We're going to build our own unmanned tandem-rotor helicopter for the fire and supply crews. They work on slopes no truck can reach, and hiring manned helicopters for every bucket and pump is eating us alive. It has to carry 220 kg on a hook under the belly for an hour, or 100 kg for four hours. The crew must be able to drop the load by remote command. Take-off mass has to stay under 600 kg, or our permit no longer covers it. We'd build about 40 a year for our own depots.

It travels in a closed trailer, 4 m long, 1.7 m wide and 1.9 m high inside. Blades can come off for that, but two people with ordinary hand tools must be able to refit them in a field. It flies from clearings 9 m across, on rough ground, in smoke and dust, on days of 40 °C. Radios and cameras run on 28 V, so the aircraft should too.

If the power plant quits, it must still come down under control. A reset of the electronics must not shut the power off in flight, and somebody standing beside it must be able to stop it by hand. Our own mechanics will repair it, so they need to be able to mend or replace things without sending it away. On money, think of the middle of the market: don't save on anything that turns, but don't gold-plate the rest.

The designer's answer:

**What the load and the trailer ask for**

I budget 215 kg empty. With 220 kg on the hook and 30 kg of fuel, that makes 465 kg. For gusts and a snatching sling I take 2.5 g.

Batteries fall out first. With 100 kg on the hook, four hours need about 48 kW × 4 h = 192 kWh. At 0.2 kWh/kg that is 960 kg of cells, against a 600 kg limit. So it burns petrol.

**Discs that overlap and must never meet**

The masts stand 3.0 m apart and each rotor has a radius of 2.4 m. Together the discs cover 31.5 m². Hovering at 465 kg takes 35 kW of ideal power, so about 63 kW at the engine, if rotors and drive return 60% and 93%.

- Rotors small enough not to overlap, 1.5 m in radius, would need about 94 kW.
- Full-size rotors set apart would need 9.6 m of clearing, and hubs 4.8 m apart don't fit the trailer.

So the discs overlap. The rotors turn in opposite directions, geared together with their blades a quarter turn apart. The rear hub sits 60 mm higher.

**One engine for both masts**

An engine on each mast would still need a shaft between them to keep the blades in step. One 85 kW flat four in the middle is lighter and stands over the hook. It gives 340 N m at 2,390 rpm.

A 55 mm toothed belt lifts the drive 260 mm to a shaft under the deck, on 36 and 44 teeth. Bevel pairs of 17 and 43 teeth then turn the masts at 2,390 × 36/44 × 17/43 = 773 rpm.

| Item | Needs | Has |
|---|---|---|
| Clutch | 340 N m | 450 N m |
| Belt | 85 kW | 100 kW |
| Freewheel | 416 N m | 800 N m |
| Disc coupling, even split | 208 N m | 300 N m |

The coupling lets one rotor take up to 72% of the torque. The freewheel sits in the upper pulley, so a dead engine leaves both rotors linked. The longer drive shaft, a 45 x 2.5 aluminium tube, has its first critical speed near 2,650 rpm and runs at 1,955, so it needs no middle bearing.

For 80 gear pairs a year I mill straight teeth in 16MnCr5, then harden and lap them. Spiral teeth would run quieter, but need special machines. The gear cases are sawn from a finned extrusion and stand in the rotor's downwash.

**Holding 41 kN of blade**

A blade with its grip has a mass moment of about 6.3 kg m. At 81 rad/s that pulls 41 kN. The hub is a two-blade teetering one, which passes little bending to the mast.

Each grip turns on two needle bearings. A roller thrust bearing rated at 64 kN dynamic takes the pull. One M16 and one M8 bolt hold each blade. The M16 alone sees 41 kN / (2 × 201 mm²) = 102 MPa in shear.

The blade is an extruded 6061-T6 spar with two bonded 0.5 mm skins. A moulded composite blade would be lighter, but 160 a year would need moulds and a lay-up shop. A steel rod in the nose brings the balance forward.

**Moving the pitch**

Three servos tilt and lift each swashplate. I estimate up to 50 N m of twist per blade. On a 105 mm horn that is 476 N a link, so 2 × 476 / 3 = 317 N a rod, or 436 N if one link alone pulls right above it. A servo gives 20 N m / 36 mm = 556 N, and more towards the ends of its swing.

The cranks lift 24.5 mm either way. That gives full cyclic between 1 and 11 degrees of collective, and nearly 5 degrees at the ends.

**A frame the depots can weld**

The frame is a truss of S355 tube, TIG welded. A riveted aluminium shell could weigh less, but a bent bay would go back to the factory.

Engine and hook load hang on two bearers. At 2.5 g, 300 kg, shared evenly, puts 1.84 kN on each bearer's end, 157 mm from the longeron, or 289 N m. In the 35 x 2 floor tubes of the engine bay that is 178 MPa. A wall of 1.2 would see 277, too near yield for a welded joint. If only the two floor tubes over the landing arches had that lighter wall, they would look the same and no jig could tell them apart, so all four are 35 x 2, for 0.7 kg more.

The bearers, 30 x 3, aren't strong enough yet. If their ends turn freely, the hook load alone bends each by 1.35 kN × 337 mm = 455 N m. That is 290 MPa, right at the welded bushes, and the engine adds to it. They need a larger section; its size, and how far the floor tubes hold their ends, has to be worked out.

Webs and bent steadies hold each gearbox at top and bottom, to keep the masts from rocking in time with the rotors.

The landing gear is 6061 tube, heat treated again where it is welded. The skids are bolted on, so a bent one is changed in the field.

**Fuel and oil beside a hot exhaust**

The rear tank's fuel hose has to pass below the silencer. It runs in a fire sleeve, under a bright stainless roof that is open below. Silicone engine mounts are good for 200 °C, which plain rubber isn't, but the rear ones come close to that. A 330 mm fan pushes air forward through the radiator and out at the louvred doors, away from the rear tank.

The two welded aluminium tanks hold 100 litres, and have no baffles. Trials with part-full tanks must show whether surging fuel uncovers an outlet or upsets the hover; if so, baffles go in.

**Skins and wiring**

The centre fairing is 1 mm aluminium, bent twice. The curved cowls are vacuum-formed ASA, whose formers are affordable at 40 a year.

A generator feeds the 28 V bus, with a second battery behind it. Each fuel pump runs through a relay's resting contact, so a reset doesn't cut the fuel. The stop button cuts the pumps and the ignition, but leaves the servos live. No electric cable crosses a turning joint.

**Building it and getting at it**

Truss and landing gear come first, then the belt cage, tanks, engine and radiator. The shafts set the gearboxes on slotted feet before these are bolted down. Fairing, electronics tray, heads, cowls and blades follow. The links are turnbuckles, so blades are tracked in place.

The tray slides out at the tail. The belt is the awkward job: the engine has to come out, so it is changed at overhaul.

**Against the brief**

- **220 kg for an hour:** missed. On the 215 kg budget, 30 kg of fuel would last 1.5 hours at 19 kg/h. But a tally with metal blades and skins comes nearer 248 kg, which leaves no fuel within 465. Either mass comes out, or the blades must be cleared for about 490 kg; which of the two is to be worked out. The bearers that carry the hook need their larger section as well. The hook is rated for 500 kg. For a cargo hook that is the load it may lift, with snatches allowed for on top, so 220 kg is well within it. The hook's maker must still confirm 2.5 × 220 = 550 kg in a snatch.
- **100 kg for four hours:** to be tested. It needs about 58 kg of fuel, or 78 litres.
- **Under 600 kg:** met, at 465 kg; also met at 490.
- **Trailer:** met with blades off, at 3.58 x 1.47 x 1.71 m over tipped grips and skid screws, in 4 x 1.7 x 1.9 m.
- **9 m clearing:** to be tested. It fits, at 7.8 m, but with only 0.6 m to spare at each end, so the landing must be exact. Plain satellite navigation can stray further, so each aircraft comes with a reference station for the ground, which sends corrections over the data radio. Landing trials in gusts must show whether that is enough.
- **Rough ground:** to be tested.
- **Blades by hand:** met, with two bolts each.
- **28 V:** met by the bus; only the starter has a 12.8 V battery of its own. Looms and units take eight plugs of the electronics box, so a camera has a ninth socket, on the box's right side and fused at 3 A. A screwed cap keeps the dust out of it until then.
- **Dropping the load:** met. On command a latch lets go, and the hook springs open within 0.1 s. One wound open by a worm gear would take up to 3.5 s, and a snagged sling could drag the aircraft down first.
- **Dead engine:** the linkage is there; the descent is to be tested.
- **Electronics reset:** the fuel pumps run on. Whether throttle and ignition hold their last command is to be tested.
- **Hand stop:** missed while the rotors turn. From the side, the button lies 1.9 m inside the edge of the front disc, whose blades pass about 1.57 m above the ground, so nobody can safely walk up to it. It can be reached at idle, when the clutch is open and the rotors have stopped. So the crew needs a hand-held radio stop that works from outside the discs, even if the flight computer hangs, and is locked out in flight; its circuit has to be worked out. Like the other changes called for here, it isn't in the model below yet; all of them hold up its release.
- **40 °C, smoke and dust:** missed until one oil hose has a heat shield and the rear engine mounts are kept cooler. That hose and the rear engine mounts are estimated within 10 °C of their limits, and leaking oil there can catch fire. How a shield fits between hose and exhaust, and how the mounts are kept cooler, has to be worked out; the rest is to be tested.
- **Own repairs:** met for frame, skids and bolted units. A cracked landing arch or drive shaft must be swapped whole, as its welds need heat treatment.
- **Cost:** not costed.

The masts' rocking is estimated at 15 to 23 Hz, against 12.9 Hz of rotor speed. But two blades also shake their mast twice a turn, at 25.8 Hz, too close to the upper estimate. The gearboxes' webs, stringers and steadies must be worked out again, to keep clear of both. The blades' first in-plane frequency lies near once a turn. That can break a blade, so roots, grips and spindles must first be made stiffer edgewise, until the frequency lies well above the rotor's; how much is to be worked out. The first aircraft needs a shake test, then a whirl test. The blade roots need a fatigue test, and the milled gears an endurance run.

design.py (build123d, millimetres) builds the pieces and their assembly, and ends with product, the parts list, where each made piece names the folder of its shop programs. Its other words: bodies: what moves as one, the first standing still; joins: how the copies of a body hold; joints: a tree, each at 0 in the pose drawn; loops: pins that close a linkage; couples: gears, screws, belts and cables; cables: drawn only; order: each copy with the way it comes from, and how far; show: about six seconds of the product at work; carries: the load of its use; yearly: how many are made in a year; spec: the ratings, loads, sizes and flows of such a product; drives: what moves each axis; tools: tool points with their payload; balances: it walks, flies, swims or balances. Part 1 of 6:

FILE: design.py
"""TH500 tandem-rotor unmanned helicopter. The nose points to -x; the origin lies on the ground, midway between the masts."""

import contextlib
import math
from collections import namedtuple

from build123d import *


UP, DOWN, FORE, AFT, LEFT, RIGHT = (Vector(v) for v in ((0, 0, 1), (0, 0, -1), (-1, 0, 0), (1, 0, 0), (0, -1, 0), (0, 1, 0)))
SIDES = (-1, 1)  # left and right, or front and rear


def sin(degrees):
    return math.sin(math.radians(degrees))


def cos(degrees):
    return math.cos(math.radians(degrees))


def tan(degrees):
    return math.tan(math.radians(degrees))


def angle_of(run, rise):
    return math.degrees(math.atan2(rise, run))


# Truss: two flat sides that lean inward
LEAN = 13
FLOOR_Z, FLOOR_Y, TOP_Z = 600, 307, 1190
SIDE_HEIGHT = (TOP_Z - FLOOR_Z) / cos(LEAN)
TOP_Y = FLOOR_Y - (TOP_Z - FLOOR_Z) * tan(LEAN)
LOWER_D, FLOOR_TUBE_D, TUBE_D, INNER_D, TOP_TUBE_D = 38, 35, 30, 25, 20
WALL, LIGHT_WALL, TOP_WALL, BEARER_WALL, FLOOR_WALL = 1.5, 1.2, 1, 3, 2
LOWER_X = {-1: -790, 1: 812}
UPPER_END = 1550
UPRIGHT_X = {-1: -342, 1: 362}
END_FOOT_X, END_RUN = {-1: -695, 1: 708}, 680
INNER_RUN, INNER_RISE = 312, 472
TIE_Z = 795
BEARER_Y, MOUNT_X, PAYLOAD_X = 150, (-160, 120), (-15, 15)
TOP_TUBE_X, TOP_BAY, BRACE_INSET = (-1140, -660, -240, 240, 720, 1200), 480, 40
BRACED_BAYS = ((-1140, -1), (-240, 1), (240, -1), (720, 1))  # front tube of the bay, and the side that its brace starts on
STRINGER_LENGTH, FLOOR_BRACE_RUN, FLOOR_BRACE_INSET = 900, 260, 30
WEB_T, WEB_FOOT, WEB_BOLTS = 3, (1385, 1076), ((1333, 1362), 1092)  # distances from the middle, and height
STEADY_T, STEADY_TOP, LINE_UP = 3, 1104, 2  # a gearbox slides LINE_UP either way on its slots, to suit its drive shaft
POST_D, POST_OUT = 14, 30  # tapped stubs for fairing, tanks and tray; their faces lie POST_OUT from the tube's axis
BUSH_D, BUSH_HEAD_D, BUSH_HEAD, BUSH_LENGTH = 16, 24, 3, 34
LUG_T, SHELF_T = 3, 2

# Landing gear
SKID_D, SKID_WALL, SKID_Y = 45, 2.5, 702.5
SKID_Z = SKID_D / 2
SKID_TAIL_X, SKID_BEND_X, SKID_BEND_R, SKID_BEND, SKID_TIP = 1190, -1020, 300, 32, 25
PLUG_LAND = 2  # the points of the skids' plugs end blunt
LEG_D, LEG_WALL = 44, 4
LEG_SLEEVE, SKID_SLEEVE = (10.5, 16, LEG_D), (6.4, 9, SKID_D - 1)  # bore, outside, length: the bolts clamp on these, not on the hollow tubes
ARCH_X, ARCH_Z, KNEE_Y, FOOT_SPLAY = {-1: -742, 1: 755}, 555, 370, 164
ARCH_TILT = angle_of(ARCH_Z - SKID_Z, FOOT_SPLAY)
LEG_DROP = math.hypot(ARCH_Z - SKID_Z, FOOT_SPLAY)
LEG_LENGTH, KNEE_TURN = math.hypot(LEG_DROP, SKID_Y - KNEE_Y), angle_of(SKID_Y - KNEE_Y, LEG_DROP)
GUSSET, GUSSET_T = 85, 4
SADDLE_T, SADDLE_EAR, SADDLE_LENGTH, SADDLE_BOLTS, SHORT_SADDLE = 2.5, 13, 120, 90, 36
WHEEL_LUG_X, WHEEL_LUG_TOP, WHEEL_LUG_T = (-534, 552), 107, 6
BAND_Z = 135

SKIN_T, SKIN_R, SHELL_T = 1, 8, 2.5
DECK_Z = 1242
SKIN_OUT = POST_OUT + SKIN_T
SEAM_X, LAP = {-1: -1465, 1: 1440}, 12  # the cowl screws, and how far the skins overlap each way from them
KEEL = (-580, 732)  # the point of the lower edge
NOSE_RISE = 14
EDGE = ((-330, 812), (8, 891), (373, 952), (786, 989))  # the lower edge behind the keel
TAIL_RISE = 3
FAIRING_POSTS = {"end": {-1: 838, 1: 1028}, "upright": {-1: 821, 1: 961}}
COWL_SCREW_Z = {-1: (977, 1170, 1327, 1444), 1: (1048, 1203, 1291, 1404)}
PYLON_TOP = {-1: 1490, 1: 1462}
PYLON_LEAN = {-1: LEAN, 1: 22}
PYLON_R, PYLON_FLANGE, DECK_BITE = 12, 14, 152
PYLON_MOUTH = {-1: 112, 1: 98}
# Each pylon, by distance from the middle: where its side turns in, its foot (distance, half width), knee (distance, height) and top corner
PYLON_SHAPE = {-1: (1440, (1108, 85), (1180, 1385), 1305), 1: (1415, (1205, 38), (1250, 1360), 1340)}
NOSE_CENTRE = -1480
NOSE_ROWS = ((920, 325), (1030, 303), (1140, 276), (1240, 255), (1330, 229), (1420, 182), (1490, 137), (1540, 99))  # height, reach ahead of NOSE_CENTRE
TAIL_ROWS = ((1000, 1722, 175), (DECK_Z, 1690, 150), (PYLON_TOP[1], 1598, 100))  # height, tip, corner radius
SLOT_W = 13
NOSE_SLOTS = ((0, 1160, 1324), (30, 1169, 1323), (60, 1186, 1320), (90, 1209, 1316), (120, 1244, 1310), (0, 1356, 1412), (28, 1355, 1405), (56, 1353, 1393), (84, 1350, 1380), (112, 1346, 1362))  # y, from z, to z
PROW_SLOTS = ((0, 1272, 1340), (23, 1272, 1334), (46, 1272, 1316), (69, 1272, 1298))
SCOOP_MOUTH_X, SCOOP_END_X, SCOOP_R, SCOOP_SUNK, SCOOP_FLANGE = -505, -200, 86, 22, 12
DOOR = ((-308, 822, 6), (8, 895, 0), (337, 950, 6), (295, 1138, 45), (-234, 1142, 20))  # x, z, corner radius
LOUVRE_PANEL, LOUVRE_RISE = ((-240, 893, 25), (275, 985, 25), (268, 1110, 25), (-186, 1112, 25)), 18
LOUVRES, LOUVRE_X, LOUVRE_PITCH, LOUVRE_TOP, LOUVRE_BOTTOM, LOUVRE_W = 9, -158, 49, 1080, (936, 1014), 15
DOOR_SCREWS = ((-283, 850), (312, 968), (280, 1120), (-220, 1126))
BLISTER_X, BLISTER_DROP = (755, 820), 80
HATCH_D, HATCH_DISH = 100, (76, 14)  # over the front filler
PYLON_SCREW = (1330, 1375)  # x, z: on each side of the rear pylon
GNSS_X = (-830, 620)

# Tanks, 100 litres together
TANK_T = 1.5
TANK_SHAPE = {-1: ((-1212, 1060), (-728, 632), (-632, 632), (-560, 750), (-560, 1060)), 1: ((1040, 902), (734, 626), (655, 626), (604, 902))}  # x, z
TANK_POST_Z = {-1: (690, 860, 1030), 1: (680, 770, 860)}
TANK_EAR_R = 14
TANK_BAND = 35  # stiffens the top of the rear tank's sides
FILLER_AT, SENDER_AT, OUTLET_AT = {-1: (-720, 80), 1: (930, 162)}, {-1: (-690, -80), 1: (700, -176)}, {-1: -680, 1: 694}
NECK_D, NECK_BORE, NECK_H, BOSS_D, BOSS_H = 45, 38, {-1: 100, 1: 50}, 18, 8  # the front cap lies a finger's length under its hatch
NECK_LEAN = 50  # the rear neck looks out under the fairing's edge, so that a nozzle goes straight in

# Fits, on the diameter: a roller bearing's cup in aluminium, a shaft in its cone, a ball bearing's seat (N7, k5), a shaft that slides into a hub
HOUSING_PRESS, SHAFT_PRESS, BALL_PRESS, SLIP = 0.07, 0.04, 0.016, 0.04
HOT_PRESS = 0.09  # a gearbox's cups, which stay tight to 130 C
CAGE_PRESS = 0.035  # the belt drive's ball bearings in their aluminium plates (P7); their C3 clearance allows for it

EDGE_BREAK = 0.2  # on the cut edges that a hand meets

# Rotors
MAST_X, SHAFT_Z = 1500, 1140
TEETER_Z, UNDERSLING, HUMP_R = {-1: 1608, 1: 1668}, 38, 24
HAND = {-1: -1, 1: 1}  # seen from above, the front rotor turns clockwise
AZIMUTH, TEETER = {-1: -80, 1: 170}, {-1: -5.1, 1: 0.9}
PRECONE = 1.5  # so that the blades' pull bears their lift in a hover; at rest their weight bends them down to level, and they are drawn straight
TEETER_LIMIT, BLADE_PITCH, PITCH_SWING = 6.7, 6, 16  # collective -2 to 14, and 6.7 of cyclic, of which the flight computer gives 5 on the ground and in a hover
ROTOR_R, TIP_LENGTH, BLADE_ROOT = 2400, 80, 208
NOSE_Y, TAIL_Y, FLAT_Y, BLADE_T, BLADE_WALL, EDGE_T = 40, -115, 18, 20, 1.8, 1.6
SPAR_Y, WEIGHT_Y, WEIGHT_D, WEIGHT_LENGTH = (-17, 21), 30.5, 10, 1200  # the weight brings the centre of mass to a quarter of the chord
LAP_Y, LAP_W, LAP_SLOPE, LIP_T = -30, 12, 2, 1.5  # where the skins lie on the spar's lips
BLADE_SKIN_T, TAB_W, TAB_BEND, SKIN_BENDS = 0.5, 8, 12.5, (2, 300)  # the skins are bonded to each other along a trim tab; radii at the tab and over the back
TONGUE, TIP_PIN_D, ROOT_BLOCK_END, DRAIN = 40, 6, 620, (-55, 4)  # the root block runs on past the straps, to spread the bending
STRAP_END, STRAP_W, STRAP_T, PACKER_T = 468, 44, 6, 12
SHEAR_BOLT_X, MAIN_BOLT_X, STRAP_BOLT_X = 222, 262, (325, 365, 405, 445)
HUB_END, HUB_W, HUB_END_W, HUB_TOP, HUB_BOTTOM, HUB_RAKE = 68, 78, 56, -10, -72, 6  # heights from the teeter bolt
WINDOW, STOP_Z = (51, 38, 8.5), -60  # length, width, corner radius; its lower edge stops the teeter at 7.5 degrees
MAST_D, MAST_BORE, MAST_FLATS, MAST_OVER, TEETER_BOLT_D = 35, 24, 32, 18, 16
TEETER_BUSH = (25, 28, 21.5, 35, 1.5)  # lined with PTFE: bore, outside, length, flange and its thickness
PAD_T, PAD_W, PAD_SEAT = 4, 20, 30.1  # under the window's edge, where they meet the mast first
SPINDLE_COLLAR, SHIM_T = (52, 8, 46), 3  # diameter, thickness, across the flats
GRIP_START, FORK_START, GRIP_END, GRIP_D, GRIP_W, GRIP_H = HUB_END + SPINDLE_COLLAR[1] + SHIM_T, 201, 296, 80, 62, 72
FORK_GAP = BLADE_T + 2 * (STRAP_T + PACKER_T)
SPINDLE_D, NEEDLE_D, NEEDLE_W, NEEDLE_X, THRUST_X, THRUST_D, THRUST_W, THRUST_WASHER_T = 30, 37, 20, (81, 141), 167, 52, 16, 4.25  # HK3020 and 81206
SPINDLE_TIP, SPINDLE_PILOT, PILOT_SEAT_D, SPINDLE_FILLET, SPINDLE_CAP_T, WEDGE_WASHER = 27, 56, 32, 2, 10, (17, 25.4, 3.4)
SEAL_LEAD_IN, SEAL_LEAD_ANGLE = 4, 15  # the cone that eases the cap's O-ring into the grip
HORN_R, HORN_T, HORN_SCREW_X = 105, 20, (110, 136)
BALL_W, ROD_END_LENGTH, ROD_THREAD = 14, 30, 10  # M6 rod ends
LINK_FLATS, LINK_THREAD, LINK_RELIEF = 8, 20, (4.6, 3)

# Swashplates and servos
SWASH_Z, SWASH_TRAVEL, SWASH_TILT = 1352, 17, 10
SLEEVE_D, SLEEVE_BORE, SLEEVE_FLANGE, SLEEVE_PCD, COLLAR_T = 40, 36.4, 6, 68, 10
SLIDE_R = (SLEEVE_D - 0.12) / 2  # the ball keeps its play on the anodised sleeve when the gearbox is hot
PIVOT_OD, PIVOT_W, PIVOT_RING_W, PIVOT_SPHERE = 68, 40, 25, 60  # spherical plain bearing GEH40
RACE_D, RACE_OD, RACE_W, RACE_RISE = 80, 100, 10, 16  # ball bearing 61816
SERVO_ANGLES, ARM_R, ARM_W = (60, 180, 300), 80, 16
LINK_R, LINK_RISE, LINK_ARM_W, LINK_ARM_T = 70, 23, 12, 14
# The cranks lift each arm 24.5 either way: all of the cyclic from 1 to 11 of collective, and nearly 5 degrees at the ends
SERVO_R, CRANK, CRANK_Z, CRANK_T, CRANK_SWING = 110, 36, 1262, 8, 43
CRANK_PCD, CRANK_SCREW_ANGLES, TANG_W, TANG_H, TANG_SLOT_W = 18, (30, 150, 210, 330), 6, 3, 6.1
SERVO_FACE, SERVO_T, SERVO_SPAN, SERVO_HEIGHT, SERVO_SHAFT_D = 24, 34, (-42, 18), (-34, 64), 26  # about its output
BRACKET_T, BRACKET_R = 5, 6.5
GUIDE_T, GUIDE_R, GUIDE_W, GUIDE_SLOT, GUIDE_PIN_D, GUIDE_BUSH = 3, 96, 30, 34, 8, (10, 25)
DRIVER_Z, DRIVER_R, DRIVER_T, SCISSOR_ARM, SCISSOR_LINK, SCISSOR_W, SCISSOR_GAP = 1432, 35, 14, 46, 54, 30, 18

# Gearboxes; lengths along the pinion count from the mast's axis
MODULE, PINION_TEETH, CROWN_TEETH, FACE_W, BACKLASH = 4, 17, 43, 28, 0.3
GEARBOX_FEET_X = (85, -30)
CASE_R, CASE_WALL, CASE_HALF, CASE_PCD, BOSS_X, BOSS_W, PAD_X, LID_T, SPIGOT = 96, 4, 62, 208, 112, 92, 108, 6, 6
FIN_T, FIN_H, FIN_START, FIN_PITCH, FINS = 2.5, 22, 37.5, 7.5, 18  # on each side
PLATE_Z, PLATE_T, PLATE_R = TOP_Z + TUBE_D / 2 + BUSH_HEAD, 8, 136
MAST_SEAT_D, MAST_BEARING_OD, MAST_BEARING_W, MAST_CUP_W = 40, 68, 19, 14.5  # taper roller bearing 32008
MAST_FOOT_Z, MAST_SHOULDER_Z, TOWER_TOP, MAST_BODY_D, MAST_FLANGE_D, MAST_FLANGE_T = 1053, 1236, 1272, 46, 88, 10
BEARING_SHIM = 1  # picked on assembly: the shims set the mast bearings' preload and the gears' mesh
GREASE_RING_T, NIPPLE_ANGLE, BREATHER_AT = 0.3, 255, (58, 135)  # the breather: radius and angle
CROWN_WEB, CROWN_PCD = (34, 44), 68  # below the pinion's axis
PINION_SEAT_D, PINION_BEARING_OD, PINION_BEARING_W, PINION_CUP_W = 30, 62, 21.25, 17  # taper roller bearing 32206
PINION_SHOULDER, PINION_SPACER, CARTRIDGE_D, CARTRIDGE_FLANGE, CARTRIDGE_PCD = 96, 24, 78, 8, 102
FITTING_Z = (1107, 1130)  # speed pickup, level plug
PICKUP_LENGTH = 19.5  # its pole stands 1 off the heels of the crown wheel's teeth

# Shafts and belt drive
COUPLING_D, COUPLING_LENGTH, COUPLING_PCD, LOBE_T, DISC_T, LOBE_ANGLE = 45, 44, 72, 8, 10, 45
SHAFT_D, SHAFT_WALL, FLANGE_LENGTH = 45, 2.5, 18
BELT_X, BELT_W, BELT_T, BELT_PITCH, PITCH_LINE, BELT_CENTRES = -465, 55, 4, 14, 1.4, 260  # HTD 14M, 1092 long
LOWER_TEETH, UPPER_TEETH, PULLEY_W, GROOVE_DEPTH, PULLEY_WEB = 36, 44, 60, 6.2, 12
ENGINE_Z = SHAFT_Z - BELT_CENTRES
PULLEY_SEAT_D, CAGE_BEARING_OD, CAGE_BEARING_W = 35, 62, 14  # ball bearing 6007 C3
DRIVE_SEAT_D, SHRINK, SHAFT_COLLAR, PULLEY_HUB_D = 40, 0.07, (44, 2), 62  # the lower pulley is shrunk on, and its key only backs the fit
CAGE_HALF, CAGE_T, CAGE_LIP, CAGE_EAR, CAGE_FOOT, SPACER_D = 60, 6, 2, (132, 1160), (88, 820), 20
FREEWHEEL_D, FREEWHEEL_PCD = 80, 96
IDLER_Y, IDLER_Z, IDLER_D, IDLER_W, AXLE_D, TENSIONER_X, TENSION_SPRING = -126, 1002, 140, 62, 17, 69, 42
IDLER_HUB_D, IDLER_RIM, IDLER_WEB, IDLER_TRAVEL = 44, 4, 4, 8
SPRING_D, SPRING_WIRE = 16, 3

# Engine and its accessories
FLANGE_X, FLANGE_PCD, CRANKSHAFT_Z, CLUTCH_D, CLUTCH_W = -320, 75, 840, 180, 65
CYLINDER_X, CYLINDER_STAGGER, HEAD_Y, HEAD_HALF, COVER_T = (-90, 35), 20, (175, 242), 59, 24
BUFFER_D, BUFFER_H, CRADLE_T, CRADLE_OFFSET, ENGINE_BOLTS = 50, 30, 5, 30, (55, 718)
RADIATOR_POST_Z, RADIATOR_HALF, RADIATOR_Z, RADIATOR_T, FAN_D = (740, 900), 195, (640, 990), 50, 330
HEADER_X, HEADER_D, HEADER_H = -137, 64, 135
SILENCER_AT, TAILPIPE_D, TAILPIPE_END = (205, 712), 40, (230, 380, 662)  # the pipe ends outside the truss, and blows out to the right, clear of tubes, hoses and tanks
SHIELD_X, SHIELD_Y, SHIELD_TOP, SHIELD_LIP, SHIELD_T, SHIELD_R = (-170, 380), -236, 642, 12, 1, 1.5  # the heat shield over the rear tank's hose
SHIELD_POST_X, SHIELD_LEAN, SHIELD_SLIP = (-100, 40, 180, 320), 15, 1  # its posts look down, so that a driver passes under the longeron
FUEL_Y, FIRE_SLEEVE = -210, 3  # where that hose runs, and the wall of the sleeves on it and on the oil hoses
SHELF, PUMP_AT, STOP_AT, OIL_TANK_AT, OIL_TANK_D = (230, 200), (-470, -135), (-440, -230), (-455, 185), 130
BEAM_W, BEAM_H, BEAM_WALL, HOOK_PIVOT = 60, 40, 4, (-22, 584)

# Electrics
TRAY_X, TRAY_Z, TRAY_Y, TRAY_T, TRAY_POST_X = (530, 1180), 1020, 140, 1.5, (560, 1140)
BOX_AT, BOX_SIZE, BOX_WALL, BOX_END_WALL, BOX_FLOOR, BOX_LID_T, DAMPER_H = (680, 0), (190, 150, 48), 5, 5, 3, 2, 15
GASKET_T, GASKET_GAP, LID_STOP_D = 2, 1.4, 6.5  # four stops let the lid squeeze the foam by 30%
BOARD_AT, BOARD_SIZE, BOARD_T, BOARD_RISE, COMPUTER_AT = (0, -25), (130, 72), 1.6, 6, (0, 42)
TERMINAL_X, TERMINAL_Y, TERMINAL_PITCH, SUPPLY_PITCH, COMPUTER_PLUG, PUMP_PLUG = 57, (19, 0, -19), 5.08, 7.5, (0, 30), (-22, -29)
PLUG_SEAT, PLUG_REACH = 4, 40  # from the box's wall
RADIO_AT, REGULATOR_AT, BATTERY_AT = (940, -95), (940, 95), {-1: (1095, -70), 1: (1095, 70)}
ALTIMETER_AT, AERIAL_AT, AERIAL_LENGTH, STUD_HOLE, CABLE_TIE_X = (552, -250), (618, -255), 155, 12.5, 638
JUNCTION_AT, SWITCH_AT = (28, 158), (1095, 0)


# ---------------------------------------------------------------- Sketches and features that many pieces share

PITCH = {3: 0.5, 4: 0.7, 5: 0.8, 6: 1, 8: 1.25, 10: 1.5, 12: 1.75, 16: 2}
FINE = 1.5  # the pitch of plugs, glands and hose tails
CLEARANCE = {3: 3.4, 4: 4.5, 5: 5.5, 6: 6.6, 8: 9, 10: 11, 12: 13}
CLINCH_HOLE, O_RING, O_RING_GROOVE = 6.4, 2, 2.7
Hole = namedtuple("Hole", "at along d depth kind pitch", defaults=("drill", None))  # kind: drill, ream, tap (through), blind tap, counterbore
Member = namedtuple("Member", "d wall length notches holes", defaults=((), ()))  # a tube along z; a notch is (z, angle to the tube that it meets, that tube's diameter)


def at(origin, z=UP, x=None):
    return Plane(Vector(origin), x_dir=x, z_dir=z).location


def along(place, way=UP):
    """A direction of that place's own, as seen from outside."""
    return (place * Pos(way)).position - place.position


def polar(r, angle, z=0):
    return Vector(r * cos(angle), r * sin(angle), z)


def bolt_circle(count, diameter, z=0, start=0):
    return [polar(diameter / 2, start + 360 * k / count, z) for k in range(count)]


def outline(points, plane=Plane.XY):
    """A face through corners (x, y) or (x, y, radius)."""
    corners = []
    for before, here, after in zip(points[-1:] + points[:-1], points, points[1:] + points[:1]):
        p, radius = Vector(here[:2]), here[2] if len(here) > 2 else 0
        a, b = (Vector(before[:2]) - p).normalized(), (Vector(after[:2]) - p).normalized()
        half = a.get_angle(b) / 2
        corners.append([p + a * (radius / tan(half)), p + (a + b).normalized() * (radius / sin(half) - radius), p + b * (radius / tan(half))] if radius else [p])
    edges = []
    for corner, following in zip(corners, corners[1:] + corners[:1]):
        if len(corner) == 3:
            edges.append(Edge.make_three_point_arc(*corner))
        if (following[0] - corner[-1]).length > 1e-6:
            edges.append(Edge.make_line(corner[-1], following[0]))
    face = Face(Wire(edges))
    return plane.location * (face if face.normal_at().Z > 0 else -face)


def chamfered(points):
    """The corners (radius, z) of a turned profile; a third number chamfers that corner."""
    corners = []
    for before, here, after in zip(points[-1:] + points[:-1], points, points[1:] + points[:1]):
        p = Vector(here[:2])
        corners += [p + (Vector(other[:2]) - p).normalized() * here[2] for other in (before, after)] if len(here) > 2 else [p]
    return [(p.X, p.Y) for p in corners]


def profile(points, axis="Z"):
    """The half section of a turned piece, to revolve about z or x."""
    return outline(chamfered(points), Plane.XZ) if axis == "Z" else outline([(h, r) for r, h in chamfered(points)], Plane.XY)


def ring(bore, outside, z0, z1, edge=0):
    return [(r, z, edge) if edge and r else (r, z) for r, z in ((bore / 2, z0), (outside / 2, z0), (outside / 2, z1), (bore / 2, z1))]


def groove(r, floor, z0, z1):
    return [(r, z0), (floor, z0), (floor, z1), (r, z1)]


def o_ring_groove(r, z):
    """For a 2 mm cord, which it squeezes by nearly a quarter."""
    return groove(r, r - 0.75 * O_RING, z - O_RING_GROOVE / 2, z + O_RING_GROOVE / 2)


def hull(circles):
    """Corners of the outline that wraps circles (x, y, radius), given anticlockwise; a negative radius presses in from outside."""
    normals = [angle_of(b[0] - a[0], b[1] - a[1]) - math.degrees(math.acos((a[2] - b[2]) / math.dist(a[:2], b[:2]))) for a, b in zip(circles, circles[1:] + circles[:1])]
    corners = []
    for (x, y, r), first, second in zip(circles, normals[-1:] + normals[:-1], normals):
        turn = (second - first) % (360 if r > 0 else -360)
        count = 1 + int(abs(turn) // 150)
        corners += [(x + p.X, y + p.Y, abs(r)) for k in range(count) for p in [polar(r / cos(turn / count / 2), first + turn * (k + 0.5) / count)]]
    return corners


def bent_strip(points, thickness, radius, plane=Plane.XY):
    """The section of a bent sheet whose right-hand face runs through points; radius is the inner one of all bends, or of each."""
    ways = [(Vector(b) - Vector(a)).normalized() for a, b in zip(points, points[1:])]
    right, left = [], []
    for p, before, after, r in zip(points, ways[:1] + ways, ways + ways[-1:], bend_radii(points, radius)):
        turn = angle_of(before.dot(after), before.cross(after).Z)
        q = Vector(p) + UP.cross(before + after).normalized() * (thickness / cos(turn / 2))
        radii = (0, 0) if abs(turn) < 1e-6 else (r + thickness, r) if turn > 0 else (r, r + thickness)
        right.append((*p, radii[0]))
        left.append((q.X, q.Y, radii[1]))
    return outline(right + left[::-1], plane)


def bend_radii(points, radius):
    return [0, *(radius if isinstance(radius, tuple) else [radius] * (len(points) - 2)), 0]


def slot(a, b, width, plane=Plane.XY):
    return outline(hull([(*a, width / 2), (*b, width / 2)]), plane)


def rod(start, way, d, length):
    return Solid.make_cylinder(d / 2, length, Plane(Vector(start), z_dir=way))


def tap_drill(hole):
    """Diameter and depth of the hole under a thread."""
    pitch = hole.pitch or PITCH[hole.d]
    return round(hole.d - pitch + 0.01, 1), hole.depth + (3 * pitch if hole.kind == "blind tap" else 0)


def drill(holes):
    """Cuts the holes from the piece in hand, and then the core holes under blind threads."""
    for cuts in ([(hole, hole.d, hole.depth) for hole in holes], [(hole, *tap_drill(hole)) for hole in holes if hole.kind == "blind tap"]):
        if cuts:
            add([rod(Vector(hole.at) - Vector(hole.along) * 0.5, hole.along, d, depth + 0.5) for hole, d, depth in cuts], mode=Mode.SUBTRACT)


def notch_holes(member):
    """The hole saw's cuts that fit a tube's ends to its neighbours."""
    return [Hole(Vector(0, 0, z) - way * (2.5 * d), way, d, 5 * d) for z, angle, d in member.notches for way in [Vector(sin(angle), 0, cos(angle))]]


def sawn_ends(member):
    """A notch on a tube of the same size is sawn short, so that its ears end blunt."""
    short = [4 * (d <= member.d) for _, _, d in member.notches] or [0, 0]
    return short[0], member.length - short[1]


def tube(member):
    start, end = sawn_ends(member)
    with BuildPart() as piece:
        with BuildSketch(Plane.XY.offset(start)):
            Circle(member.d / 2)
            Circle(member.d / 2 - member.wall, mode=Mode.SUBTRACT)
        extrude(amount=end - start)
        drill(notch_holes(member) + list(member.holes))
    return piece.part


def turned(points, holes=(), axis="Z"):
    with BuildPart() as piece:
        revolve(profile(points, axis), Axis.Z if axis == "Z" else Axis.X)
        drill(holes)
    return piece.part


def plate(points, thickness, holes=()):
    """A flat piece with holes (x, y, diameter)."""
    with BuildPart() as piece:
        with BuildSketch():
            add(outline(points))
            for x, y, d in holes:
                with Locations((x, y)):
                    Circle(d / 2, mode=Mode.SUBTRACT)
        extrude(amount=thickness)
    return piece.part


def rectangle(x0, y0, x1, y1, radius=0):
    return [(x0, y0, radius), (x1, y0, radius), (x1, y1, radius), (x0, y1, radius)]


def block(x0, y0, z0, x1, y1, z1, radius=0):
    return Solid.extrude(outline(rectangle(x0, y0, x1, y1, radius), Plane.XY.offset(z0)), (0, 0, z1 - z0))


def hexagon(across, z0, z1):
    return Solid.extrude(outline([(p.X, p.Y) for p in bolt_circle(6, across / cos(30))], Plane.XY.offset(z0)), (0, 0, z1 - z0))


def grid(xs, ys):
    return [(x, y) for x in xs for y in ys]


def repeated(corners, count):
    """Corners (x, y, radius) of one sector, repeated all round."""
    return [(p.X, p.Y, *corner[2:]) for k in range(count) for corner in corners for p in [Vector(corner[:2]).rotate(Axis.Z, 360 * k / count)]]


def side_y(z, out=0):
    """Half width at height z of the plane that lies out from the truss's side."""
    return FLOOR_Y - (z - FLOOR_Z) * tan(LEAN) + out / cos(LEAN)


def side_normal(side):
    return Vector(0, side * cos(LEAN), sin(LEAN))


def on_side(side, x, z, out=0):
    return Vector(x, side * side_y(z, out), z)


def side_plane(side, out=0):
    """The plane that lies out from a side of the truss; its y runs up the slope from the level of the lower longeron."""
    return Plane(on_side(side, 0, FLOOR_Z, out), x_dir=AFT, z_dir=side_normal(side) * -side)


def up_slope(points):
    """Corners (x, z) as they lie in a side plane."""
    return [(x, (z - FLOOR_Z) / cos(LEAN), *radius) for x, z, *radius in points]


def end_diagonal_x(end, z):
    return END_FOOT_X[end] + end * END_RUN * (z - FLOOR_Z) / (TOP_Z - FLOOR_Z)


# Stringers, webs and steadies hold each gearbox at its top and its bottom, so that the masts rock at 15 to 23 Hz: between once and twice the rotors' 12.9.

END_ANGLE, INNER_ANGLE = angle_of(END_RUN, SIDE_HEIGHT), angle_of(INNER_RUN, INNER_RISE)
BRACE_RUN = TOP_BAY - 2 * BRACE_INSET


def strut(d, wall, length, first, second, holes=()):
    return Member(d, wall, length, ((0, *first), (length, *second)), holes)


def bush_holes(stations, way):
    return [Hole(Vector(0, 0, z) - way * TUBE_D, way, BUSH_D, 2 * TUBE_D) for z in stations]


LOWER_LONGERON = Member(LOWER_D, LIGHT_WALL, LOWER_X[1] - LOWER_X[-1])
UPPER_LONGERON = Member(TUBE_D, WALL, 2 * UPPER_END, holes=bush_holes([UPPER_END + end * (MAST_X - x) for end in SIDES for x in GEARBOX_FEET_X], AFT))
END_DIAGONAL = strut(TUBE_D, WALL, math.hypot(END_RUN, SIDE_HEIGHT), (END_ANGLE, LOWER_D), (END_ANGLE, TUBE_D))
INNER_DIAGONAL = strut(INNER_D, LIGHT_WALL, math.hypot(INNER_RUN, INNER_RISE), (INNER_ANGLE, LOWER_D), (INNER_ANGLE - 90, TUBE_D))
FLOOR_WAY = Vector(0, cos(LEAN), sin(LEAN))  # as an upright sees it
UPRIGHT = strut(TUBE_D, LIGHT_WALL, SIDE_HEIGHT, (90, LOWER_D), (90, TUBE_D), [Hole(FLOOR_WAY * TUBE_D, -FLOOR_WAY, FLOOR_TUBE_D, TUBE_D + 5)])
FLOOR_TUBE = strut(FLOOR_TUBE_D, FLOOR_WALL, 2 * FLOOR_Y, (90, LOWER_D), (90, LOWER_D))
TIE_TUBE = strut(TUBE_D, LIGHT_WALL, 2 * side_y(TIE_Z), (90 - LEAN, TUBE_D), (90 + LEAN, TUBE_D))
BEARER = strut(TUBE_D, BEARER_WALL, UPRIGHT_X[1] - UPRIGHT_X[-1], (90, FLOOR_TUBE_D), (90, FLOOR_TUBE_D), bush_holes([x - UPRIGHT_X[-1] for x in MOUNT_X + PAYLOAD_X], RIGHT))
TOP_TUBE = strut(TOP_TUBE_D, TOP_WALL, 2 * TOP_Y, (90, TUBE_D), (90, TUBE_D))
TOP_BRACE = strut(TOP_TUBE_D, TOP_WALL, math.hypot(BRACE_RUN, 2 * TOP_Y), *[(angle_of(BRACE_RUN, 2 * TOP_Y), TUBE_D)] * 2)
STRINGER = strut(TOP_TUBE_D, TOP_WALL, STRINGER_LENGTH, (90, TUBE_D), (END_ANGLE, TUBE_D))
FLOOR_BRACE = strut(TOP_TUBE_D, TOP_WALL, math.hypot(FLOOR_BRACE_RUN, 2 * BEARER_Y), *[(angle_of(FLOOR_BRACE_RUN, 2 * BEARER_Y), TUBE_D)] * 2)


def make_lower_longeron():
    return tube(LOWER_LONGERON)


def make_upper_longeron():
    return tube(UPPER_LONGERON)


def make_end_diagonal():
    return tube(END_DIAGONAL)


def make_inner_diagonal():
    return tube(INNER_DIAGONAL)


def make_upright():
    return tube(UPRIGHT)


def make_floor_tube():
    """In the engine bay, the bearers hang engine and hook on its wall."""
    return tube(FLOOR_TUBE)


def make_tie_tube():
    return tube(TIE_TUBE)


def make_bearer():
    return tube(BEARER)


def make_top_tube():
    return tube(TOP_TUBE)


def make_top_brace():
    return tube(TOP_BRACE)


def make_stringer():
    return tube(STRINGER)


def make_floor_brace():
    return tube(FLOOR_BRACE)


def stringer_z(end):
    """It lies level, from an upright to an end diagonal."""
    return FLOOR_Z + (TOP_Z - FLOOR_Z) * (STRINGER_LENGTH + end * (UPRIGHT_X[end] - END_FOOT_X[end])) / END_RUN


def web(end):
    """Fills the corner under the upper longeron's overhang, outside the end diagonal; it is notched for the bushes."""
    (toe, foot), *bolts = up_slope([WEB_FOOT, *grid(WEB_BOLTS[0], WEB_BOLTS[1:])])
    top, (inner, outer) = SIDE_HEIGHT - TUBE_D / 2, [MAST_X - x for x in GEARBOX_FEET_X]
    on_diagonal = [(end * END_FOOT_X[end] + y / tan(END_ANGLE) + TUBE_D / 2 / sin(END_ANGLE), y, 2) for y in (top - 6, foot)]
    corners = on_diagonal + [(toe, foot, 30), (UPPER_END - 2, top - 20, 10), (UPPER_END - 2, top), (outer + 10, top), (outer + 10, top - 6, 2), (outer - 10, top - 6, 2), (outer - 10, top), (inner + 10, top), (inner + 10, top - 6, 2)]
    return plate([(end * x, *rest) for x, *rest in corners], WEB_T, [(end * x, y, CLEARANCE[8]) for x, y in bolts] + [(end * (toe + 20), (top + foot) / 2, 44)])


def make_front_web():
    return web(-1)


def make_rear_web():
    return web(1)


POST = ring(6, POST_D, 12, POST_OUT, 0.5)
POST_SADDLE = Hole((-TUBE_D / 2, 0, 0), AFT, TUBE_D, TUBE_D)
BUSH = [(5, -BUSH_LENGTH, 0.5), (BUSH_D / 2 - 0.05, -BUSH_LENGTH, 0.8), (BUSH_D / 2 - 0.05, 0), (BUSH_HEAD_D / 2, 0), (BUSH_HEAD_D / 2, BUSH_HEAD, 0.5), (5, BUSH_HEAD, 0.5)]


def make_post():
    """Tapped M6; the origin lies on the axis of the tube that it is welded to."""
    return turned(POST, [POST_SADDLE])


def make_truss_bush():
    """Tapped M10, welded through a tube."""
    return turned(BUSH)


def lug(tube_d, drop):
    """An eye for an M10 bolt that hangs from a tube; the origin lies on the tube's axis."""
    half = tube_d / 2 + 4
    return plate([(half, -3), (-half, -3), (-15, -drop - 15, 14), (15, -drop - 15, 14)], LUG_T, [(0, 0, tube_d), (0, -drop, 10.5)])


def make_gear_lug():
    return lug(LOWER_D, FLOOR_Z - ARCH_Z)


def make_cage_lug():
    return lug(TUBE_D, math.dist(CAGE_EAR, (TOP_Y, TOP_Z)))


def shelf(holes):
    """A floor plate in the corner ahead of the engine bay, between longeron and floor tube."""
    x, y = UPRIGHT_X[-1] - FLOOR_TUBE_D / 2, FLOOR_Y - LOWER_D / 2
    return plate([(x, y - 25), (x - 25, y), (x - SHELF[0], y), (x - SHELF[0], y - SHELF[1], 60), (x, y - SHELF[1])], SHELF_T, holes)


def make_pump_shelf():
    return shelf([(x + dx, -y - dy, CLEARANCE[d]) for (x, y), d, screws in ((PUMP_AT, 5, PUMP_SCREWS), (STOP_AT, 4, STOP_SCREWS)) for dx, dy in screws])


def make_oil_shelf():
    return shelf([(OIL_TANK_AT[0] + dx, OIL_TANK_AT[1] + dy, CLEARANCE[5]) for dx, dy in OIL_TANK_SCREWS])


def make_aerial_tab():
    y = LOWER_D / 2 - FLOOR_Y
    corners = [(ALTIMETER_AT[0] - 38, y), (AERIAL_AT[0] + 15, y), (AERIAL_AT[0] + 15, y + 70, 15), (ALTIMETER_AT[0] - 38, y + 70, 15)]
    return plate(corners, SHELF_T, [(*AERIAL_AT, STUD_HOLE), (*ALTIMETER_AT, 32)] + [(ALTIMETER_AT[0] + dx, ALTIMETER_AT[1] + dy, CLEARANCE[4]) for dx, dy in ALTIMETER_SCREWS])


# ---------------------------------------------------------------- Landing gear

SKID_HOLE_X = [ARCH_X[end] + end * FOOT_SPLAY + side * SADDLE_BOLTS / 2 for end in SIDES for side in SIDES] + list(WHEEL_LUG_X)
SKID_HOLES = [Hole((x, -SKID_D, 0), RIGHT, SKID_SLEEVE[1] + 0.1, 2 * SKID_D) for x in SKID_HOLE_X]
SKID_NOSE = at((SKID_BEND_X - SKID_BEND_R * sin(SKID_BEND) - SKID_TIP * cos(SKID_BEND), 0, SKID_BEND_R * (1 - cos(SKID_BEND)) + SKID_TIP * sin(SKID_BEND)), (-cos(SKID_BEND), 0, sin(SKID_BEND)), RIGHT)
SADDLE_D = SKID_D + 2 * SADDLE_T


def make_skid():
    with BuildPart() as skid:
        with BuildLine() as path:
            straight = Line((SKID_TAIL_X, 0, 0), (SKID_BEND_X, 0, 0))
            bend = TangentArc(straight @ 1, (SKID_NOSE * Pos(0, 0, -SKID_TIP)).position, tangent=FORE)
            Line(bend @ 1, SKID_NOSE.position)
        with BuildSketch(Plane.YZ.offset(SKID_TAIL_X)):
            Circle(SKID_D / 2)
            Circle(SKID_D / 2 - SKID_WALL, mode=Mode.SUBTRACT)
        sweep(path=path.wire())
        drill(SKID_HOLES)
    return skid.part


def skid_plug(slant, reach):
    """A hollow plug whose end is cut on a slant; its +y side is the long one."""
    with BuildPart() as plug:
        revolve(profile([(SKID_D / 2 - 6, -25), (SKID_D / 2 - SKID_WALL - 0.1, -25, 1), (SKID_D / 2 - SKID_WALL - 0.1, 0), (SKID_D / 2, 0), (SKID_D / 2, 100), (0, 100), (0, -3), (SKID_D / 2 - 6, -3)]), Axis.Z)
        split(bisect_by=Plane((0, 0, reach), z_dir=(0, -sin(slant), cos(slant))), keep=Keep.BOTTOM)
        split(bisect_by=Plane.XY.offset(reach + (SKID_D / 2 - PLUG_LAND) * tan(slant)), keep=Keep.BOTTOM)
    return plug.part


def make_skid_nose():
    return skid_plug(90 - SKID_BEND, 38)


def make_skid_tail():
    return skid_plug(55, 36)


ARCH_HOLES = [Hole(Vector(0, side * FLOOR_Y, 0) - way * LEG_D, way, LEG_SLEEVE[1] + 0.1, 2 * LEG_D) for side in SIDES for way in [Vector(cos(ARCH_TILT), 0, sin(ARCH_TILT))]]


def make_cross_tube():
    """Along y; the arch lies in its yz plane."""
    with BuildPart() as cross:
        with BuildSketch(Plane.XZ):
            Circle(LEG_D / 2)
            Circle(LEG_D / 2 - LEG_WALL, mode=Mode.SUBTRACT)
        extrude(amount=KNEE_Y + LEG_D, both=True)
        for side in SIDES:
            split(bisect_by=Plane((0, side * KNEE_Y, 0), z_dir=(0, side * cos(KNEE_TURN / 2), -sin(KNEE_TURN / 2))), keep=Keep.BOTTOM)
        drill(ARCH_HOLES)
    return cross.part


def leg_frame(side):
    """A leg's place in its arch: z runs from the knee to the skid, x is square to the arch."""
    return at((0, side * KNEE_Y, 0), (0, side * cos(KNEE_TURN), -sin(KNEE_TURN)), AFT * side)


def leg_notch(side):
    way = along(leg_frame(side).inverse(), Vector(cos(ARCH_TILT), 0, sin(ARCH_TILT)))
    return Hole(Vector(0, 0, LEG_LENGTH) - way * SADDLE_D, way, SADDLE_D, 2 * SADDLE_D)


def leg(side):
    with BuildPart() as piece:
        with BuildSketch(Plane.XY.offset(-LEG_D)):
            Circle(LEG_D / 2)
            Circle(LEG_D / 2 - LEG_WALL, mode=Mode.SUBTRACT)
        extrude(amount=LEG_LENGTH + LEG_D)
        split(bisect_by=Plane((0, 0, 0), z_dir=(0, -sin(KNEE_TURN / 2), cos(KNEE_TURN / 2))))
        drill([leg_notch(side)])
    return piece.part


def make_left_leg():
    """Front left and rear right."""
    return leg(-1)


def make_right_leg():
    """Front right and rear left."""
    return leg(1)


def make_gusset():
    """The origin is the inner corner of the knee."""
    leg_way = polar(1, -KNEE_TURN)
    corners = [(-GUSSET, 0), (-GUSSET, -6), (leg_way.X * GUSSET - 6 * sin(KNEE_TURN), leg_way.Y * GUSSET - 6 * cos(KNEE_TURN)), (leg_way.X * GUSSET, leg_way.Y * GUSSET), (0, 0)]
    eye = polar(26, -90 - KNEE_TURN / 2)
    return plate(corners, GUSSET_T, [(eye.X, eye.Y, 14)])


def saddle_holes(stations):
    return [Hole((x, -SADDLE_D / 2, 0), RIGHT, CLEARANCE[6], SADDLE_D + 4) for x in stations]


SADDLE_HOLES, SHORT_SADDLE_HOLES = saddle_holes((-SADDLE_BOLTS / 2, SADDLE_BOLTS / 2)), saddle_holes((0,))


def saddle(length, holes):
    out, inside = SADDLE_D / 2, SKID_D / 2
    with BuildPart() as piece:
        extrude(outline([(out, -SADDLE_EAR), (out, out, out), (-out, out, out), (-out, -SADDLE_EAR), (-inside, -SADDLE_EAR), (-inside, inside, inside), (inside, inside, inside), (inside, -SADDLE_EAR)], Plane.YZ), length / 2, both=True)
        drill(holes)
    return piece.part


def make_leg_saddle():
    return saddle(SADDLE_LENGTH, SADDLE_HOLES)


def make_lug_saddle():
    return saddle(SHORT_SADDLE, SHORT_SADDLE_HOLES)


def make_wheel_lug():
    """The eye for a handling wheel; the origin lies on the skid's axis."""
    eye = WHEEL_LUG_TOP - SKID_Z - 12
    with BuildPart() as lug:
        with BuildSketch():
            add(outline(hull([(0, 0, 21), (0, eye, 12)])))
            Circle(SADDLE_D / 2, mode=Mode.SUBTRACT)
            with Locations((0, eye)):
                Circle(6, mode=Mode.SUBTRACT)
        extrude(amount=WHEEL_LUG_T)
    return lug.part


# ---------------------------------------------------------------- Fairing

DECK_Y = side_y(DECK_Z, SKIN_OUT)
FAIRING_X = {end: SEAM_X[end] + end * LAP for end in SIDES}
FAIRING_SECTION = [(side_y(KEEL[1] - 20, SKIN_OUT), KEEL[1] - 20), (DECK_Y, DECK_Z), (-DECK_Y, DECK_Z), (-side_y(KEEL[1] - 20, SKIN_OUT), KEEL[1] - 20)]
FAIRING_POST_AT = [(end_diagonal_x(end, z), z) for end, z in FAIRING_POSTS["end"].items()] + [(UPRIGHT_X[end], z) for end, z in FAIRING_POSTS["upright"].items()]
FAIRING_SCREWS = [(x, z + SKIN_OUT * sin(LEAN)) for x, z in FAIRING_POST_AT]
SKIN_NUTS = list(DOOR_SCREWS) + [(SEAM_X[end], z) for end in SIDES for z in COWL_SCREW_Z[end] if z < DECK_Z]


def edge_z(x):
    """Height of the lower edge where it is straight, toward nose and tail."""
    return KEEL[1] + (KEEL[0] - x) * tan(NOSE_RISE) if x < 0 else EDGE[-1][1] + (x - EDGE[-1][0]) * tan(TAIL_RISE)


def edge_plane(end):
    return Plane((end * MAST_X, 0, edge_z(end * MAST_X)), z_dir=(-end * sin(rise := NOSE_RISE if end < 0 else TAIL_RISE), 0, cos(rise)))

def make_centre_fairing():
    far = FAIRING_X[1] + 100
    with BuildSketch() as cut_outs:
        with BuildLine() as lower_edge:
            Polyline(*up_slope([EDGE[-1], (far, edge_z(far)), (far, FLOOR_Z), (-far, FLOOR_Z), (-far, edge_z(-far)), KEEL]))
            ThreePointArc(*up_slope([KEEL, *EDGE[:2]]))
            ThreePointArc(*up_slope(EDGE[1:]))
        make_face()
        add(outline(up_slope(LOUVRE_PANEL)))
        for points, d in ((FAIRING_SCREWS, CLEARANCE[6]), (SKIN_NUTS, CLINCH_HOLE)):
            with Locations(*up_slope(points)):
                Circle(d / 2)
    with BuildPart() as fairing:
        extrude(bent_strip(FAIRING_SECTION, SKIN_T, SKIN_R, Plane.YZ.offset(FAIRING_X[-1])), FAIRING_X[1] - FAIRING_X[-1])
        for side in SIDES:
            extrude(side_plane(side, SKIN_OUT).location * cut_outs.sketch, 5, both=True, mode=Mode.SUBTRACT)
        rims = [side_plane(side, SKIN_OUT).location * lower_edge.wire() for side in SIDES]
        chamfer([edge for edge in fairing.edges() if edge.length > 2 * SKIN_T and min(rim.distance_to(edge @ 0.5) for rim in rims) < 2 * SKIN_T], EDGE_BREAK)
        with BuildSketch(Plane.XY.offset(DECK_Z)):
            with Locations((-MAST_X, 0), (MAST_X, 0)):
                Circle(DECK_BITE)
            add(outline(rectangle(SCOOP_MOUTH_X - 5, -62, SCOOP_MOUTH_X + 105, 62, 15)))  # over the upper pulley
            with Locations(FILLER_AT[-1]):
                Circle(HATCH_D / 2)
            with Locations(*[(x, 0) for x in GNSS_X]):
                Circle(STUD_HOLE / 2)
        extrude(amount=5, both=True, mode=Mode.SUBTRACT)
    return fairing.part


def cowl_y(end, z):
    """Half width of the face that a cowl laps on."""
    return side_y(z, SKIN_OUT) if z <= DECK_Z else DECK_Y - (z - DECK_Z) * tan(PYLON_LEAN[end])


def seam_screw(end, side, z):
    """Where a cowl screw passes the lap, and the way out."""
    lean = LEAN if z <= DECK_Z else PYLON_LEAN[end]
    return Vector(SEAM_X[end], side * cowl_y(end, z), z), Vector(0, side * cos(lean), sin(lean))


def seam_holes(end, heights):
    return [Hole(p + way * 5, -way, CLEARANCE[5], 10) for side in SIDES for z in heights for p, way in [seam_screw(end, side, z)]]


def nose_form(inset, back):
    """The nose as a solid, inset from its outside, as far back as x = back."""
    sections = []
    for k, (z, reach) in enumerate(NOSE_ROWS):
        below, above = NOSE_ROWS[max(k - 1, 0)], NOSE_ROWS[min(k + 1, len(NOSE_ROWS) - 1)]
        a, b = reach - inset * math.hypot(1, (above[1] - below[1]) / (above[0] - below[0])), side_y(z, SKIN_OUT + SHELL_T - inset)
        arc = [Vector(NOSE_CENTRE - a * sin(t), b * cos(t), z) for t in range(0, 181, 15)]
        corners = [arc[-1], Vector(back, -b, z), Vector(back, b, z), arc[0]]
        sections.append(Wire([Edge.make_spline(arc, [FORE * (a * math.pi / 12), AFT * (a * math.pi / 12)], parameters=list(range(13)), scale=False), *(Edge.make_line(p, q) for p, q in zip(corners, corners[1:]))]))
    return Solid.make_loft(sections)


def grille(slots):
    return [(side * y, z0, z1) for y, z0, z1 in slots for side in (SIDES if y else (1,))]


def make_nose_cowl():
    back = SEAM_X[-1] + LAP
    with BuildPart() as cowl:
        add(nose_form(0, back))
        split(bisect_by=edge_plane(-1))
        split(bisect_by=Plane.XY.offset(PYLON_TOP[-1]), keep=Keep.BOTTOM)
        add(nose_form(SHELL_T, back + 20), mode=Mode.SUBTRACT)
        extrude([slot((y, z0), (y, z1), SLOT_W, Plane.YZ.offset(-MAST_X - 50)) for y, z0, z1 in grille(NOSE_SLOTS)], -300, mode=Mode.SUBTRACT)
        drill(seam_holes(-1, COWL_SCREW_Z[-1]))
    return cowl.part


def tail_form(inset, front, over=0):
    """The tail as a solid, inset from its outside, as far forward as x = front; over carries it on past its top."""
    (z0, tip0, r0), (z1, tip1, r1), (z2, tip2, r2) = TAIL_ROWS
    on = over / (z2 - z1)
    sections = []
    for (z, tip, r), lean in zip(((z0, tip0, r0), (z1, tip1, r1), (z2 + over, tip2 + (tip2 - tip1) * on, r2 + (r2 - r1) * on)), (LEAN, (LEAN + PYLON_LEAN[1]) / 2, PYLON_LEAN[1])):
        grow = (SHELL_T - inset) / cos(lean)
        y, tip, r = cowl_y(1, z) + grow, tip - SHELL_T + grow, r - SHELL_T + grow
        sections.append(outline([(front, -y), (tip, -y, r), (tip, y, r), (front, y)], Plane.XY.offset(z)).outer_wire())
    return Solid.make_loft(sections, ruled=True)


def make_tail_cowl():
    front = SEAM_X[1] - LAP
    with BuildPart() as cowl:
        add(tail_form(0, front))
        split(bisect_by=edge_plane(1))
        add(tail_form(SHELL_T, front - 20, 10), mode=Mode.SUBTRACT)
        drill(seam_holes(1, COWL_SCREW_Z[1]))
    return cowl.part


def pylon_form(end, inset, past):
    """A pylon's inboard part as a faceted solid, inset from its outside, that runs on past the seam."""
    turn, (foot, foot_y), (knee, knee_z), top = PYLON_SHAPE[end]
    lean = PYLON_LEAN[end]
    facets = [((0, 0, PYLON_TOP[end]), UP),
              ((end * foot, 0, DECK_Z), Vector(-end * (knee_z - DECK_Z), 0, knee - foot)),
              ((end * knee, 0, knee_z), Vector(-end * (PYLON_TOP[end] - knee_z), 0, top - knee))]
    for side in SIDES:
        facets += [((0, side * DECK_Y, DECK_Z), Vector(0, side, tan(lean))), ((end * turn, side * DECK_Y, DECK_Z), Vector(-end * (DECK_Y - foot_y) / (turn - foot), side, tan(lean)))]
    open_x, base_z = FAIRING_X[end] + end * past, DECK_Z - 30
    with BuildPart() as form:
        extrude(outline(rectangle(end * 1000, -300, open_x, 300), Plane.XY.offset(base_z)), 400)
        for point, normal in facets:
            split(bisect_by=Plane(Vector(point) - normal.normalized() * inset, z_dir=normal), keep=Keep.BOTTOM)
        fillet([e for e in form.edges() if abs(e.center().X - open_x) > 0.01 and e.center().Z > base_z + 0.01], PYLON_R - inset)
    return form.part


def pylon_flange(end):
    turn, (foot, foot_y), _, _ = PYLON_SHAPE[end]
    y, slope = cowl_y(end, DECK_Z + SHELL_T), (DECK_Y - foot_y) / (turn - foot)
    wider = PYLON_FLANGE * math.hypot(1, slope)
    half = [(FAIRING_X[end], y), (end * (foot + (y - foot_y - wider) / slope), y), (end * (foot - PYLON_FLANGE), foot_y + wider - PYLON_FLANGE * slope, 24)]
    return half + [(p[0], -p[1], *p[2:]) for p in half[::-1]]


def pylon_screw(side):
    """Where a screw passes a flank of the rear pylon, and the way out."""
    (x, z), (turn, (foot, foot_y), _, _) = PYLON_SCREW, PYLON_SHAPE[1]
    taper = (DECK_Y - foot_y) / (turn - foot)
    return Vector(x, side * (cowl_y(1, z) - (turn - x) * taper), z), Vector(-taper, side, tan(PYLON_LEAN[1])).normalized()


def pylon_holes(end):
    return seam_holes(end, COWL_SCREW_Z[end][2:]) + [Hole(p + way * 5, -way, CLEARANCE[5], 10) for side in SIDES if end > 0 for p, way in [pylon_screw(side)]]


def pylon(end, slots=()):
    with BuildPart() as piece:
        add(pylon_form(end, 0, 0))
        split(bisect_by=Plane.XY.offset(DECK_Z + SHELL_T))
        extrude(outline(pylon_flange(end), Plane.XY.offset(DECK_Z)), SHELL_T)
        add(pylon_form(end, SHELL_T, 20), mode=Mode.SUBTRACT)
        add(rod((end * MAST_X, 0, PYLON_TOP[end] - 25), UP, 2 * PYLON_MOUTH[end], 50), mode=Mode.SUBTRACT)
        if slots:
            extrude([slot((y, z0), (y, z1), SLOT_W - 2, Plane.YZ.offset(MAST_X - 130)) for y, z0, z1 in grille(slots)], -200, mode=Mode.SUBTRACT)
        drill(pylon_holes(end))
    return piece.part


def make_front_pylon():
    return pylon(-1)


def make_rear_pylon():
    return pylon(1, PROW_SLOTS)


def scoop_form(inset, ahead=0):
    """The scoop as a solid of revolution about an axis just under the deck."""
    length, fall = SCOOP_END_X - SCOOP_MOUTH_X, SCOOP_R - SCOOP_SUNK
    crown = (length**2 + fall**2) / (2 * fall)
    centre, last = Vector(SCOOP_MOUTH_X, 0, DECK_Z + fall - crown), math.degrees(math.asin((length + 25) / crown))
    arc = [centre + Vector(sin(t), 0, cos(t)) * (crown - inset) for t in (-ahead, last / 2, last)]
    corners = [arc[-1], Vector(arc[-1].X, 0, DECK_Z - SCOOP_SUNK), Vector(arc[0].X, 0, DECK_Z - SCOOP_SUNK), arc[0]]
    section = Face(Wire([Edge.make_three_point_arc(*arc), *(Edge.make_line(p, q) for p, q in zip(corners, corners[1:]))]))
    return Solid.revolve(section, 360, Axis((0, 0, DECK_Z - SCOOP_SUNK), AFT))


SCOOP_Y = math.sqrt(SCOOP_R**2 - SCOOP_SUNK**2) + SCOOP_FLANGE
SCOOP_RIM = [(SCOOP_MOUTH_X, -SCOOP_Y), (SCOOP_MOUTH_X + 150, -SCOOP_Y, 300), (SCOOP_END_X + SCOOP_FLANGE, -28, 30), (SCOOP_END_X + SCOOP_FLANGE, 28, 30), (SCOOP_MOUTH_X + 150, SCOOP_Y, 300), (SCOOP_MOUTH_X, SCOOP_Y)]


def make_scoop():
    with BuildPart() as scoop:
        add(scoop_form(0))
        split(bisect_by=Plane.XY.offset(DECK_Z + SHELL_T))
        extrude(outline(SCOOP_RIM, Plane.XY.offset(DECK_Z)), SHELL_T)
        add(scoop_form(SHELL_T, 1), mode=Mode.SUBTRACT)
    return scoop.part


def door_points(points, side):
    """Corners (x, z) in a door's own plane, seen from outside."""
    return [(-side * x, y, *radius) for x, y, *radius in up_slope(points)]


def louvre_form(side, inset):
    """The raised panel of a door, inset from its outside; its flanks slope at 45 degrees."""
    corners = [p[:2] for p in door_points(LOUVRE_PANEL, side)]
    with BuildPart() as form:
        extrude(outline(rectangle(-400, 200, 400, 600), Plane.XY.offset(-10)), 10 + SHELL_T + LOUVRE_RISE - inset)
        for a, b in zip(corners, corners[1:] + corners[:1]):
            normal = (Vector(b[1] - a[1], a[0] - b[0]).normalized() * -side + UP).normalized()
            split(bisect_by=Plane(Vector(*a, SHELL_T) - normal * inset, z_dir=normal), keep=Keep.BOTTOM)
        fillet([e for e in form.edges() if e.center().Z > -9], 14 - inset)
    return form.part


def louvre_slots(side):
    """Both ends of each slot, in the door's plane; they lean aft as the door's front edge does."""
    low = [LOUVRE_BOTTOM[0] + (LOUVRE_BOTTOM[1] - LOUVRE_BOTTOM[0]) * k / (LOUVRES - 1) for k in range(LOUVRES)]
    return [door_points([(x - (LOUVRE_TOP - z) * tan(LEAN), z), (x, LOUVRE_TOP)], side) for k, z in enumerate(low) for x in [LOUVRE_X + k * LOUVRE_PITCH]]


def door(side):
    with BuildPart() as piece:
        add(louvre_form(side, 0))
        split(bisect_by=Plane.XY.offset(SHELL_T))
        extrude(outline(door_points(DOOR, side)), SHELL_T)
        add(louvre_form(side, SHELL_T), mode=Mode.SUBTRACT)
        with BuildSketch():
            add([slot(a, b, LOUVRE_W) for a, b in louvre_slots(side)])
            with Locations(*door_points(DOOR_SCREWS, side)):
                Circle(CLEARANCE[5] / 2)
        extrude(amount=2 * LOUVRE_RISE, mode=Mode.SUBTRACT)
    return piece.part


def make_left_door():
    return door(-1)


def make_right_door():
    return door(1)


def make_blister():
    """The wedge under the deck's edge; the origin is the middle of its upper edge."""
    half = (BLISTER_X[1] - BLISTER_X[0]) / 2
    with BuildPart() as blister:
        loft([outline([(-half, 0), (half, 0), (half, 1.5), (0, 14), (-half, 1.5)], Plane.XZ), outline([(-3, 0), (3, 0), (3, 1.5), (0, 2.5), (-3, 1.5)], Plane.XZ.offset(BLISTER_DROP))], ruled=True)
    return blister.part


# ---------------------------------------------------------------- Tanks: without baffles

TANK_OUT = -POST_OUT - TANK_T  # the inner face of a tank's side


def tank_path(end):
    """The pan's outer face, from one rim to the other with the inside on the left."""
    return list(TANK_SHAPE[end][::-end])


def tank_ears(end):
    return [(end_diagonal_x(end, z), z - POST_OUT * sin(LEAN)) for z in TANK_POST_Z[end]]


def tank_pan(end):
    with BuildPart() as pan:
        extrude(bent_strip(tank_path(end), TANK_T, 6, Plane.XZ), FLOOR_Y, both=True)
        for side in SIDES:
            split(bisect_by=Plane(on_side(side, 0, FLOOR_Z, TANK_OUT), z_dir=side_normal(side)), keep=Keep.BOTTOM)
        drill([Hole((OUTLET_AT[end], 0, TANK_SHAPE[end][1][1]), UP, BOSS_D + 0.2, 5)])
    return pan.part


def tank_side(end):
    """Flat, with three ears that reach to the end diagonal."""
    with BuildPart() as side:
        with BuildSketch() as flat:
            add(outline(up_slope([(x, z, 7) for x, z in TANK_SHAPE[end]])))
            for x, y in up_slope(tank_ears(end)):
                add(slot((x, y), (x - end * 30 * sin(END_ANGLE), y + 30 * cos(END_ANGLE)), 2 * TANK_EAR_R))
                with Locations((x, y)):
                    Circle(CLEARANCE[6] / 2, mode=Mode.SUBTRACT)
        extrude(amount=TANK_T)
    return side.part


def make_front_tank_pan():
    return tank_pan(-1)


def make_rear_tank_pan():
    return tank_pan(1)


def make_front_tank_side():
    return tank_side(-1)


def make_rear_tank_side():
    return tank_side(1)


def make_tank_band():
    (back, top), (back_foot, bottom), (front_foot, _), (front, _) = TANK_SHAPE[1]
    down = TANK_BAND / (top - bottom)
    return plate(up_slope([(back, top, 7), (front, top, 7), (front + (front_foot - front) * down, top - TANK_BAND, 2), (back + (back_foot - back) * down, top - TANK_BAND, 2)]), TANK_T)


def tank_lid_span(end):
    """The lid lies flush between the pan's rims."""
    shape = TANK_SHAPE[end]
    slopes = [angle_of(abs(rim[0] - below[0]), rim[1] - below[1]) for rim, below in ((shape[0], shape[1]), (shape[-1], shape[-2]))]
    return [rim[0] + way * TANK_T * (1 + cos(slope)) / sin(slope) for rim, slope, way in zip((shape[0], shape[-1]), slopes, (-end, end))]
